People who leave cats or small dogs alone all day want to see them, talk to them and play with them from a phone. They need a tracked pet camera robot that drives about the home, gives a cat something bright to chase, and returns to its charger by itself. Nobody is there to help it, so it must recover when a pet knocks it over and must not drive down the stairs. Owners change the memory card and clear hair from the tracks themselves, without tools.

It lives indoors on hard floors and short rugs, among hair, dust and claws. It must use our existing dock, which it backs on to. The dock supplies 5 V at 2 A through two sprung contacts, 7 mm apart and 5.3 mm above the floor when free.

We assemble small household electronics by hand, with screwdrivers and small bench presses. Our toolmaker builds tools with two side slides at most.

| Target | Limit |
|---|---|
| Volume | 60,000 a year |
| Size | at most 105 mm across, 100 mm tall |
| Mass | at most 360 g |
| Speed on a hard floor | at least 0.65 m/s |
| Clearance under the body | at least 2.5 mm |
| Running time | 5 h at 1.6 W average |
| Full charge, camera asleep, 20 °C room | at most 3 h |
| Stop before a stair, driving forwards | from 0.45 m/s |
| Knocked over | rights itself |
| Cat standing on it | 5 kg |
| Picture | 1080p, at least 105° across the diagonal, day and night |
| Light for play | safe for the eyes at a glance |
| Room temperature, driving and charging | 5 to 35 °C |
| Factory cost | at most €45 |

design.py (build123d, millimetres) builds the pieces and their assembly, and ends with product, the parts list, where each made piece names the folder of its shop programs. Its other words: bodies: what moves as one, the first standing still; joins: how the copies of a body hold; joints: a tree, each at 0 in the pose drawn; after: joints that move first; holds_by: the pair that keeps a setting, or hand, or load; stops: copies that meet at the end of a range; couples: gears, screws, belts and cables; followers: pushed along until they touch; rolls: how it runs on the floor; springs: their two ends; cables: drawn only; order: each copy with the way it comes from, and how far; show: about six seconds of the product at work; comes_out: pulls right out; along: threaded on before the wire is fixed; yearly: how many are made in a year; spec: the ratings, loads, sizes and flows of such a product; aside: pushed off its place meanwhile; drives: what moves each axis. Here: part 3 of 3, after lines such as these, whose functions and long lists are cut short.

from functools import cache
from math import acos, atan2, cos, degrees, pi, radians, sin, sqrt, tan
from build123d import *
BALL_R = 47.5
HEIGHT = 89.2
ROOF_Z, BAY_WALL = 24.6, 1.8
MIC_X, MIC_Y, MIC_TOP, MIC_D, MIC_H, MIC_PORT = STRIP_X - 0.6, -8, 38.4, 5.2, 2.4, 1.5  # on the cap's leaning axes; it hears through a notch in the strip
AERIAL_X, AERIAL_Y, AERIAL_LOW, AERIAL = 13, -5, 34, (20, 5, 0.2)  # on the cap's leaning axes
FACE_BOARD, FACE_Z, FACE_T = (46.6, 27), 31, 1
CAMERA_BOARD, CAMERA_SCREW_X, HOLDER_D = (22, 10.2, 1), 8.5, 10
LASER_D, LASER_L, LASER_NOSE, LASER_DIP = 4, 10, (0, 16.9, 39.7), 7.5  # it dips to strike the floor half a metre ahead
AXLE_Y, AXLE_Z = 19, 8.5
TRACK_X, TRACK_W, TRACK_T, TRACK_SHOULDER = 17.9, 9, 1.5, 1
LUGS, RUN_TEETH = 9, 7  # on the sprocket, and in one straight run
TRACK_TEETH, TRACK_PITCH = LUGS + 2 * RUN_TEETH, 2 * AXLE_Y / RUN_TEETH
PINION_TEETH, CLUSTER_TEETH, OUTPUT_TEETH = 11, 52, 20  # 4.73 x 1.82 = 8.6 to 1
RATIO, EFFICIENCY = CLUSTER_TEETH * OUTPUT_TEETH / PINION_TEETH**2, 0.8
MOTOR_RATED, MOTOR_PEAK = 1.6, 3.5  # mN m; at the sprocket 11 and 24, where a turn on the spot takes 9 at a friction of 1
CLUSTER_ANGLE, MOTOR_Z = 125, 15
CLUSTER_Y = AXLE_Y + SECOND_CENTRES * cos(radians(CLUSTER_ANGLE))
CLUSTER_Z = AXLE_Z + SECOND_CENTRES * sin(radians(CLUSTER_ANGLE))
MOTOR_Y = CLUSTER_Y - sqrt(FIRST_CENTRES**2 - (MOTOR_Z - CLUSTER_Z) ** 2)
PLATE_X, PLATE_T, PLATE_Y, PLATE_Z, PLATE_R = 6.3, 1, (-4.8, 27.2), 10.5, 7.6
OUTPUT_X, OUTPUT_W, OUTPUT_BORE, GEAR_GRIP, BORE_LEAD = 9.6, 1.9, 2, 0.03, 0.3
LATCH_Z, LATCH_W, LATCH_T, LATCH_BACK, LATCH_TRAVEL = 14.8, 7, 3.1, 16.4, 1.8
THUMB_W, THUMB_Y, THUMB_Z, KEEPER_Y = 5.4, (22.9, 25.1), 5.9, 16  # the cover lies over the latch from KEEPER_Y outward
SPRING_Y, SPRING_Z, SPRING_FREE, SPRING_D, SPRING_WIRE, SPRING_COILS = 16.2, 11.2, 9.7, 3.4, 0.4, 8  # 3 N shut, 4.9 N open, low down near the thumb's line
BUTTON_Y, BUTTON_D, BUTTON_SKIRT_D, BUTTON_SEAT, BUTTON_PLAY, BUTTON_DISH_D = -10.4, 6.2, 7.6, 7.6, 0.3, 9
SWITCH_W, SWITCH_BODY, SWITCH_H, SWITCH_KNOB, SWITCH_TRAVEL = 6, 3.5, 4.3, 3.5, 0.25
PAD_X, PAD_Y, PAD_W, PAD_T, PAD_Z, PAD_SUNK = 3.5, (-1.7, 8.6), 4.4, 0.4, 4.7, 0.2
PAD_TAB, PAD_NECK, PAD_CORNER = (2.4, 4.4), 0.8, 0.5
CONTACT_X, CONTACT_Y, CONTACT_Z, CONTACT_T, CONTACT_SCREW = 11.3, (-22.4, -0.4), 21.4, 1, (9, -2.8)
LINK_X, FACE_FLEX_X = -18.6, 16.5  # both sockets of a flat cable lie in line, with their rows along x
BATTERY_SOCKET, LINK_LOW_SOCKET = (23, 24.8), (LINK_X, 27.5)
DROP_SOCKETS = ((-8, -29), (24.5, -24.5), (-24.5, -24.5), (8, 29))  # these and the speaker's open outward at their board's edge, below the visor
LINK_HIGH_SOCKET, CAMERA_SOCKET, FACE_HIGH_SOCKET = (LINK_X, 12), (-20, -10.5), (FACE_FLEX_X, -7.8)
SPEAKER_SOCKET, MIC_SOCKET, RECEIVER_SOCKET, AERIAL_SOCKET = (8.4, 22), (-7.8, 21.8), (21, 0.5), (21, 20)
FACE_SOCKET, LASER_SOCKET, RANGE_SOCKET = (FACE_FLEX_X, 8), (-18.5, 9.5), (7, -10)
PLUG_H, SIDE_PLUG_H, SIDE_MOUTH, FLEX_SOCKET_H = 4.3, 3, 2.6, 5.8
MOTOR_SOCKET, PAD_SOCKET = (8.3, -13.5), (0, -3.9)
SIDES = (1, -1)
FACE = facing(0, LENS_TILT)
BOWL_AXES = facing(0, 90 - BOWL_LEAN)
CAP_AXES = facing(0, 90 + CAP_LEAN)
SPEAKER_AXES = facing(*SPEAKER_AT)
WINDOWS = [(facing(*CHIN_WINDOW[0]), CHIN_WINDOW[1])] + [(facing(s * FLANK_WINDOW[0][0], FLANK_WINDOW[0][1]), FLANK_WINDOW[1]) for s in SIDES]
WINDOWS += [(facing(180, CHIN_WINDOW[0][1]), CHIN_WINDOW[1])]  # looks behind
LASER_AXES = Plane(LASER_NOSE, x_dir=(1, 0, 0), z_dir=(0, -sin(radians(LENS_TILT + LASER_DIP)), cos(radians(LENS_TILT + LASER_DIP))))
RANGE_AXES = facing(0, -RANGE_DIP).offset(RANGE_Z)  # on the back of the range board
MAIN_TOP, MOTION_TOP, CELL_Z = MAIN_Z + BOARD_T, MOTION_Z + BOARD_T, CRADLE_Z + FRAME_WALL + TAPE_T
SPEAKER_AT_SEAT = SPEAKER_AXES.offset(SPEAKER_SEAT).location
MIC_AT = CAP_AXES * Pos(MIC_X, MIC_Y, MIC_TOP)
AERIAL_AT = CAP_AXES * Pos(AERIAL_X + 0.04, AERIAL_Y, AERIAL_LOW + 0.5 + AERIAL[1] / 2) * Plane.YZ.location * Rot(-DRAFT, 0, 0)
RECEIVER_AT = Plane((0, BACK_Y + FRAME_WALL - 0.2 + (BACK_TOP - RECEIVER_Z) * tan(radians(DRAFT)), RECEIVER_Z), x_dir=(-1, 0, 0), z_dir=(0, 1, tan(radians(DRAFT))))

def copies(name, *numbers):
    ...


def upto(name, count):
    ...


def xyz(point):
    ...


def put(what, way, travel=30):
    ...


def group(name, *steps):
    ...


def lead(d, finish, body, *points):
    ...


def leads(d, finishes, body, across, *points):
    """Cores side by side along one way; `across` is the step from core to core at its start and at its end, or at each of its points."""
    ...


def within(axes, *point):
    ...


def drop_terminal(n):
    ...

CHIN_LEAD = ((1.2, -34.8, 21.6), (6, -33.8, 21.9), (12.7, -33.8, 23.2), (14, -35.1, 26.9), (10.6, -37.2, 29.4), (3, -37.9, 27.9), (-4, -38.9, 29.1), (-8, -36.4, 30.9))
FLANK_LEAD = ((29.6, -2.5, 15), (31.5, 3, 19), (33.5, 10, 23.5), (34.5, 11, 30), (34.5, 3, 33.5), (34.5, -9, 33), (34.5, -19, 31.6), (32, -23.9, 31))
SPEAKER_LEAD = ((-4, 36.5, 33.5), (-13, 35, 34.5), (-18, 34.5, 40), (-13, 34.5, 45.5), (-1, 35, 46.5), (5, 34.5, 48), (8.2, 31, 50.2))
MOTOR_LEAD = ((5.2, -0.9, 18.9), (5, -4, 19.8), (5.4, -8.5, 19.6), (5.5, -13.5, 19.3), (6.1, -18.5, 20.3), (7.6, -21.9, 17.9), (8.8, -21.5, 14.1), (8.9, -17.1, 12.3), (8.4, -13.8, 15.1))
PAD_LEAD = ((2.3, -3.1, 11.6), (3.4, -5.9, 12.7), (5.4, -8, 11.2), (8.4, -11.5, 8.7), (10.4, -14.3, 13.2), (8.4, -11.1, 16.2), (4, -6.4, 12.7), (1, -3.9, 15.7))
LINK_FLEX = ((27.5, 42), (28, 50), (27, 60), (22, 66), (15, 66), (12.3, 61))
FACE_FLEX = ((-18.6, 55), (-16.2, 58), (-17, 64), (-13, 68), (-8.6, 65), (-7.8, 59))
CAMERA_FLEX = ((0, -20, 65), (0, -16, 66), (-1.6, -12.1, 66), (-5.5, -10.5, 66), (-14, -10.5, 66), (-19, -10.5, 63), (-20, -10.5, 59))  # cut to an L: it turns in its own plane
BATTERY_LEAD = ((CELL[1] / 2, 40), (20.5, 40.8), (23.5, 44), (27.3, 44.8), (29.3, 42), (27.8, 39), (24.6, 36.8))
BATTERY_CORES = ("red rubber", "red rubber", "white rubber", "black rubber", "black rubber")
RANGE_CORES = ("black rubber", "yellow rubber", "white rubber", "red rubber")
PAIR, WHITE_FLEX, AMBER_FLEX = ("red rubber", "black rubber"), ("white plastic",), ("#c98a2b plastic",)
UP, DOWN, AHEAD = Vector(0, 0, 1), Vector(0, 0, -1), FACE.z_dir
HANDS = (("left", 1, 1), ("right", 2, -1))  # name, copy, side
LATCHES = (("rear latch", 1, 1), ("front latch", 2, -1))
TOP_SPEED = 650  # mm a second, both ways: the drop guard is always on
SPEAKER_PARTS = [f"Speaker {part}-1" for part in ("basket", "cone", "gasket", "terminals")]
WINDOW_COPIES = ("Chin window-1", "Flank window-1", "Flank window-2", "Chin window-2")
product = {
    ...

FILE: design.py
    "joints": [
        *[{"name": f"{hand} {name}", "type": "hinge", "on": "drive module", "moves": f"{hand} {body}", "at": xyz((s * x, y, z)), "axis": [1, 0, 0]}
          for hand, n, s in HANDS for name, body, x, y, z in (("track", "sprocket", TRACK_X, AXLE_Y, AXLE_Z), ("cluster", "cluster", OUTPUT_X, CLUSTER_Y, CLUSTER_Z),
                                                              ("rotor", "rotor", PLATE_X, MOTOR_Y, MOTOR_Z), ("idler", "idler", TRACK_X, -AXLE_Y, AXLE_Z))],
        *[{"name": name, "type": "slide", "on": "drive module", "moves": name, "at": [0, s * THUMB_Y[0], LATCH_Z], "axis": [0, -s, 0], "range": [0, LATCH_TRAVEL]} for name, n, s in LATCHES],
        {"name": "power button", "type": "slide", "on": "drive module", "moves": "power button", "at": [0, BUTTON_Y, BUTTON_SEAT], "axis": [0, 0, 1], "range": [0, BUTTON_PLAY + SWITCH_TRAVEL]},
        {"name": "switch knob", "type": "slide", "on": "drive module", "moves": "switch knob", "at": [0, BUTTON_Y, CONTACT_Z - SWITCH_BODY], "axis": [0, 0, 1], "range": [0, SWITCH_TRAVEL]},
        # Both latches hold the module, and it is the module that is drawn out of the upturned ball
        {"name": "module release", "type": "slide", "on": "drive module", "moves": "ball", "at": [0, 0, ROOF_Z], "axis": [0, 0, 1], "range": [0, ROOF_Z], "comes_out": True,
         "after": {name: LATCH_TRAVEL for name, n, s in LATCHES}, "holds_by": ["Latch-1", "Bowl-1"]},
    ],
    "stops": [*[{"joint": name, "at": at, "between": [f"Latch-{n}", "Drive case-1"]} for name, n, s in LATCHES for at in (0, LATCH_TRAVEL)],
              {"joint": "module release", "at": 0, "between": ["Bowl-1", "Drive cover-1"]}],
    # The teeth and the cluster's dowel run in grease
    "couples": [couple for hand, n, s in HANDS for couple in (
        {"follows": f"{hand} cluster", "drive": f"{hand} track", "ratio": -OUTPUT_TEETH / PINION_TEETH, "between": [f"Cluster gear-{n}", f"Output gear-{n}"]},
        {"follows": f"{hand} rotor", "drive": f"{hand} cluster", "ratio": -CLUSTER_TEETH / PINION_TEETH, "between": [f"Pinion-{n}", f"Cluster gear-{n}"]},
        {"follows": f"{hand} idler", "drive": f"{hand} track", "between": [f"Idler-{n}", f"Sprocket-{n}"], "belt": f"Track-{n}"})],
    "followers": [{"joint": "switch knob", "between": ["Power switch knob-1", "Power button-1"], "toward": -1}],
    "springs": [{"copy": f"Latch spring-{n}", "from": ["drive module", [0, s * SPRING_Y, SPRING_Z]], "to": [name, [0, s * THUMB_Y[0], SPRING_Z]]}
                for name, n, s in LATCHES],
    "rolls": {"along": [0, -1, 0], "wheels": [[f"{hand} track", f"Sprocket-{n}"] for hand, n, s in HANDS]},
    "drives": [{"joint": f"{hand} track", "by": [f"Motor stator-{n}", f"Motor rotor-{n}"], "rated": round(MOTOR_RATED * RATIO * EFFICIENCY / 1000, 3),
                "peak": round(MOTOR_PEAK * RATIO * EFFICIENCY / 1000, 3), "speed": round(360 * TOP_SPEED / (LUGS * TRACK_PITCH)), "brake": False} for hand, n, s in HANDS],
    # Rails: VBAT, 3.0 to 4.2 V and 2 A from the cell, by two cores each way and a 3 A fuse on the motion board; VIN, 5 V and 2 A from the dock, by the pads, their lead,
    #   a 3 A fuse and a transistor that blocks a reversed dock, and the spring pins to the charger; VSYS, 2 A from the higher of these two through the main switch
    #   (a transistor), to the drivers and by the link flex to the main board; 3.3 V and 0.15 A from the motion board's regulator, on VSYS;
    #   3.3 V and 0.5 A, 1.8 V and 0.2 A, 1.0 V and 0.6 A from the main board's converters, and 2.5 V for the microphone from a low-noise regulator.
    # Leaving the dock: a Schottky diode from the cell carries VSYS until the transistor beside it takes over.
    # Charging: 1.7 A while the camera sleeps, 0.67 A while it streams. By the cell's thermistor the charger keeps that up to 41 C,
    #   cuts it above that in steps that hold the cell below 45 C, and stops above 45 C and below 0 C.
    # Each motor (0.5 A rated, 1 A at peak): its own STSPIN233 on the motion board, three spring pins and its lead; its Hall sensors come back the same way to the STM32.
    # Power switch: a spring pin to the main switch, which the STM32 then holds on, and lets go at the next press, on a flat cell or by its watchdog. Off, only the charger
    #   hangs on the cell (0.04 mA). While it is pressed, the switch also holds both drivers in standby through a diode, whatever the STM32 does.
    # Drop sensors: leads to the STM32, which brakes with the motors at 4.5 m/s2 (it would pitch over at 5.6): from TOP_SPEED that takes 50 mm with 5 ms of delay,
    #   and the front and rear sensors look 56 beyond their axles. On a stall, a tilt or a lost link it brakes and then disables both drivers.
    # Camera, face board (lamps, front receivers, laser, range board), rear receivers, microphone, speaker and antenna: flexes and leads to the main board.
    "cables": [
        *leads(0.8, BATTERY_CORES, "ball", ((0.9, 0, 0), (1, 0, 0)), *[(BATTERY_SOCKET[0], y, z) for y, z in BATTERY_LEAD], (BATTERY_SOCKET[0], BATTERY_SOCKET[1] - 1.3, MOTION_TOP + PLUG_H)),
        *leads(0.3, WHITE_FLEX * 15, "ball", ((0.5, 0, 0), (0.5, 0, 0)), (*LINK_LOW_SOCKET, MOTION_TOP + FLEX_SOCKET_H), *[(LINK_X, y, z) for y, z in LINK_FLEX], (*LINK_HIGH_SOCKET, MAIN_TOP + FLEX_SOCKET_H)),
        *[lead(0.9, "black rubber", "ball", drop_terminal(n), *[(s * x, s * y, z) for x, y, z in CHIN_LEAD], (DROP_SOCKETS[n][0], DROP_SOCKETS[n][1] - s * SIDE_MOUTH, MOTION_TOP + SIDE_PLUG_H / 2))
          for n, s in ((0, 1), (3, -1))],
        *[lead(0.9, "black rubber", "ball", drop_terminal(n), *[(s * x, y, z) for x, y, z in FLANK_LEAD], (DROP_SOCKETS[n][0] + s * SIDE_MOUTH, DROP_SOCKETS[n][1], MOTION_TOP + SIDE_PLUG_H / 2))
          for hand, n, s in HANDS],
        *leads(0.7, PAIR, "ball", ((2, 0, 0), (1, 0, 0)), within(SPEAKER_AT_SEAT, 0, -6.2, -3.3), *SPEAKER_LEAD, (SPEAKER_SOCKET[0], SPEAKER_SOCKET[1] + SIDE_MOUTH, MAIN_TOP + SIDE_PLUG_H / 2)),
        *leads(0.6, PAIR, "ball", ((1, 0, 0), (1, 0, 0)), within(MIC_AT, 0, 0, -MIC_H), within(MIC_AT, 0, 0, -6), (17, -3, 71.5), (7, -5, 72), (-2, -3, 70), (-4, 6, 67), (-5, 16, 65),
               (-7.4, 20.8, 60), (*MIC_SOCKET, MAIN_TOP + PLUG_H)),
        lead(0.8, "grey rubber", "ball", within(AERIAL_AT, 8, -1, AERIAL[2]), (15.5, 15.5, 71), (15.5, 8, 68), (14.5, 0, 66), (13, -1.5, 60), (13, 4, 56.5), (15, 12, 56), (19.5, 18.5, 55),
             (*AERIAL_SOCKET, MAIN_TOP + 1.3)),
        lead(1, "black rubber", "ball", within(RECEIVER_AT, -10, 0, 0.8), (14, 28.4, 63), (16.8, 22, 63), (19, 9, 62), (21, 1.8, 58), (*RECEIVER_SOCKET, MAIN_TOP + PLUG_H)),
        *leads(0.2, AMBER_FLEX * 15, "ball", [*[(0.5, 0, 0)] * 6, (0.35, 0.35, 0), *[(0, 0.5, 0)] * 5],
               *[within(FACE, *p) for p in ((0, CAMERA_BOARD[1] / 2, 32.7), (0, 12, 32.8), (0, 14.7, 31.8), (0, 15.4, 29))], *CAMERA_FLEX, (*CAMERA_SOCKET, MAIN_TOP + FLEX_SOCKET_H)),
        *leads(0.3, WHITE_FLEX * 15, "ball", ((0.5, 0, 0), (0.5, 0, 0)), within(FACE, *FACE_SOCKET, FACE_Z - FLEX_SOCKET_H), *[(FACE_FLEX_X, y, z) for y, z in FACE_FLEX],
               (*FACE_HIGH_SOCKET, MAIN_TOP + FLEX_SOCKET_H)),
        *leads(0.6, RANGE_CORES, "ball", ((1, 0, 0), (1, 0, 0)), within(RANGE_AXES, 0, -SIDE_MOUTH, -SIDE_PLUG_H / 2), (0.6, -40.1, 33.7), (2.5, -37.8, 31.2), (5.6, -34.6, 31.7), (7, -32.5, 33.7),
               within(FACE, RANGE_SOCKET[0], RANGE_SOCKET[1] - SIDE_MOUTH, FACE_Z - SIDE_PLUG_H / 2)),
        *leads(0.6, PAIR, "ball", ((2, 0, 0), (1, 0, 0)), within(FACE * LASER_AXES.location, 0, 0, -LASER_L),
               *[within(FACE, *p) for p in ((-1, 21.8, 27), (-7, 20, 22), (-14, 15, 21), (-18, 11.5, 23))], within(FACE, LASER_SOCKET[0], LASER_SOCKET[1] + 1.3, FACE_Z - PLUG_H)),
        *[lead(1.3, "black rubber", "drive module", *[(s * x, y, z) for x, y, z in (*MOTOR_LEAD, (*MOTOR_SOCKET, CONTACT_Z - PLUG_H))]) for s in SIDES],
        *[lead(0.8, finish, "drive module", *[(s * x, y, z) for x, y, z in ((PAD_X, PAD_Y[0] + PAD_T / 2, PAD_Z + PAD_TAB[1]), *PAD_LEAD, (1, PAD_SOCKET[1], CONTACT_Z - PLUG_H))])
          for s, finish in zip(SIDES, PAIR)],
    ],
    "order": [
        *[step for hand, n, s in HANDS for step in group(
            f"{hand} motor", [f"Motor plate-{n}"], put(f"Cluster dowel-{n}", (s, 0, 0)), put([f"Motor stator-{n}", f"Motor rotor-{n}"], (-s, 0, 0)),
            put(copies("Motor screw, thread lock", 2 * n - 1, 2 * n), (s, 0, 0)), put(f"Pinion-{n}", (s, 0, 0)), put(f"Cluster gear-{n}", (s, 0, 0)))],
        *group("contacts", ["Contact board-1"], put(["Power switch-1", "Power switch knob-1"], DOWN)),
        *group("lid", ["Drive cover-1"], {"put": ["@contacts"], "path": [[0, 8, 0], [0, 0, -20]]}, put(upto("Contact board screw", 2), DOWN)),
        *group("pads", ["Pad carrier-1"], put(upto("Charging pad", 2), DOWN)),  # their lead is soldered on here, on the bench
        {"put": ["Drive case-1"]},
        put("@pads", DOWN),
        # The press backs each output gear with a blade from above, while the motors are still out
        *[step for hand, n, s in HANDS for step in (put(f"Bush-{2 * n - 1}", (s, 0, 0)), put(f"Bush-{2 * n}", (s, 0, 0)), put(f"Output gear-{n}", UP), put(f"Output shaft-{n}", (s, 0, 0)))],
        *[put(f"@{hand} motor", UP) for hand, n, s in HANDS],
        # Each spring goes on its latch's spigot first, and is held compressed while both go in
        *[step for name, n, s in LATCHES for step in (*group(name, [f"Latch-{n}"], put(f"Latch spring-{n}", (0, -s, 0), 10)), put(f"@{name}", UP))],
        put("Power button-1", UP),
        put("@lid", UP),  # the three leads are plugged first, with the lid lying on its back beside the case
        put(upto("Cover screw", 4), UP),
        # Each track is stretched over its wheels' flanges as it goes on
        *[step for hand, n, s in HANDS for step in (put(f"Sprocket-{n}", (s, 0, 0)), put(f"Sprocket clip-{n}", (0, -1, 0), 5), put(f"Idler-{n}", (s, 0, 0)),
                                                    put(f"Idler pin-{n}", (s, 0, 0)), put(f"Track-{n}", (s, 0, 0)))],
        *group("camera", ["Camera-1"], put("Lens barrel-1", AHEAD), put("Lens glass-1", AHEAD)),
        *group("range", ["Range board-1"], put("Range sensor-1", RANGE_AXES.z_dir), put("Range boot-1", RANGE_AXES.z_dir)),

        *group("face", ["Light mask-1"], put("@camera", -AHEAD), put("Face board-1", -AHEAD), put(upto("Camera screw", 2), -AHEAD), put(upto("Icon film", 2), AHEAD),
               put("Lens gasket-1", AHEAD), put("@range", AHEAD), put(["Laser-1", "Laser driver-1"], UP)),
        *group("motion", ["Motion board-1"], put(["Spring pin block-1", "Card socket-1"], DOWN), put("Memory card-1", (0, 1, 0))),
        *group("main", ["Main board-1"], put("Processor-1", UP), put("Thermal pad-1", UP)),
        *group("core", ["Frame-1"], put("@motion", DOWN), put(upto("Motion board screw", 2), DOWN),
               put("Battery tape-1", UP, 40), put("Battery-1", UP, 40), put("@main", UP), put(upto("Main board screw", 4), UP),
               put("Heat spreader-1", UP), put(upto("Spreader screw", 2), UP), put("Rear docking receiver-1", (0, 1, 0)), put("@face", AHEAD),
               put(copies("Mask screw", 1, 2), (1, 0, 0)), put(copies("Mask screw", 3, 4), (-1, 0, 0))),
        *group("top", ["Cap-1"], put("Cap strip-1", CAP_AXES.z_dir), put("Microphone-1", -CAP_AXES.z_dir), put("Antenna-1", -CAP_AXES.z_dir), put("Visor-1", -CAP_AXES.z_dir)),
        *[step for n, window, (axes, size) in zip((1, 2, 3, 4), WINDOW_COPIES, WINDOWS) for step in group(f"eye {n}", [window], put(f"Drop sensor-{n}", -axes.z_dir, 10))],
        *group("bowl", ["Bowl-1"], *[put(f"@eye {n}", axes.z_dir, 10) for n, (axes, size) in enumerate(WINDOWS, 1)],
               {"put": SPEAKER_PARTS, "path": [xyz(SPEAKER_AXES.z_dir * -10), [0, 0, 40]]}),
        # The top is screwed to the core from below; the bowl's five leads are then plugged from the side, and the bowl closes the ball
        *group("ball", ["@core"], put("@top", BOWL_AXES.z_dir, 70), put(upto("Cap screw", 4), -CAP_AXES.z_dir), put("Lens ring-1", AHEAD, 10),
               put("@bowl", -BOWL_AXES.z_dir, 60), put(upto("Bowl screw", 4), DOWN)),
        {"put": ["@ball"], "from": [0, 0, 1], "travel": 30, "aside": {f"Latch-{n}": [0, -s * LATCH_TRAVEL, 0] for name, n, s in LATCHES}},
    ],
    "show": [{"light": True, "seconds": 0.5}, {"move": {"roll": 150}, "seconds": 2}, {"move": {"left track": 360, "right track": -360}, "seconds": 2}, {"move": {"roll": 0}, "seconds": 1.5}],
    "spec": {"size": [2 * BALL_R, 2 * BALL_R, HEIGHT], "grams": 325, "volts": 3.7, "watts": 1.6, "run_hours": 5},
}
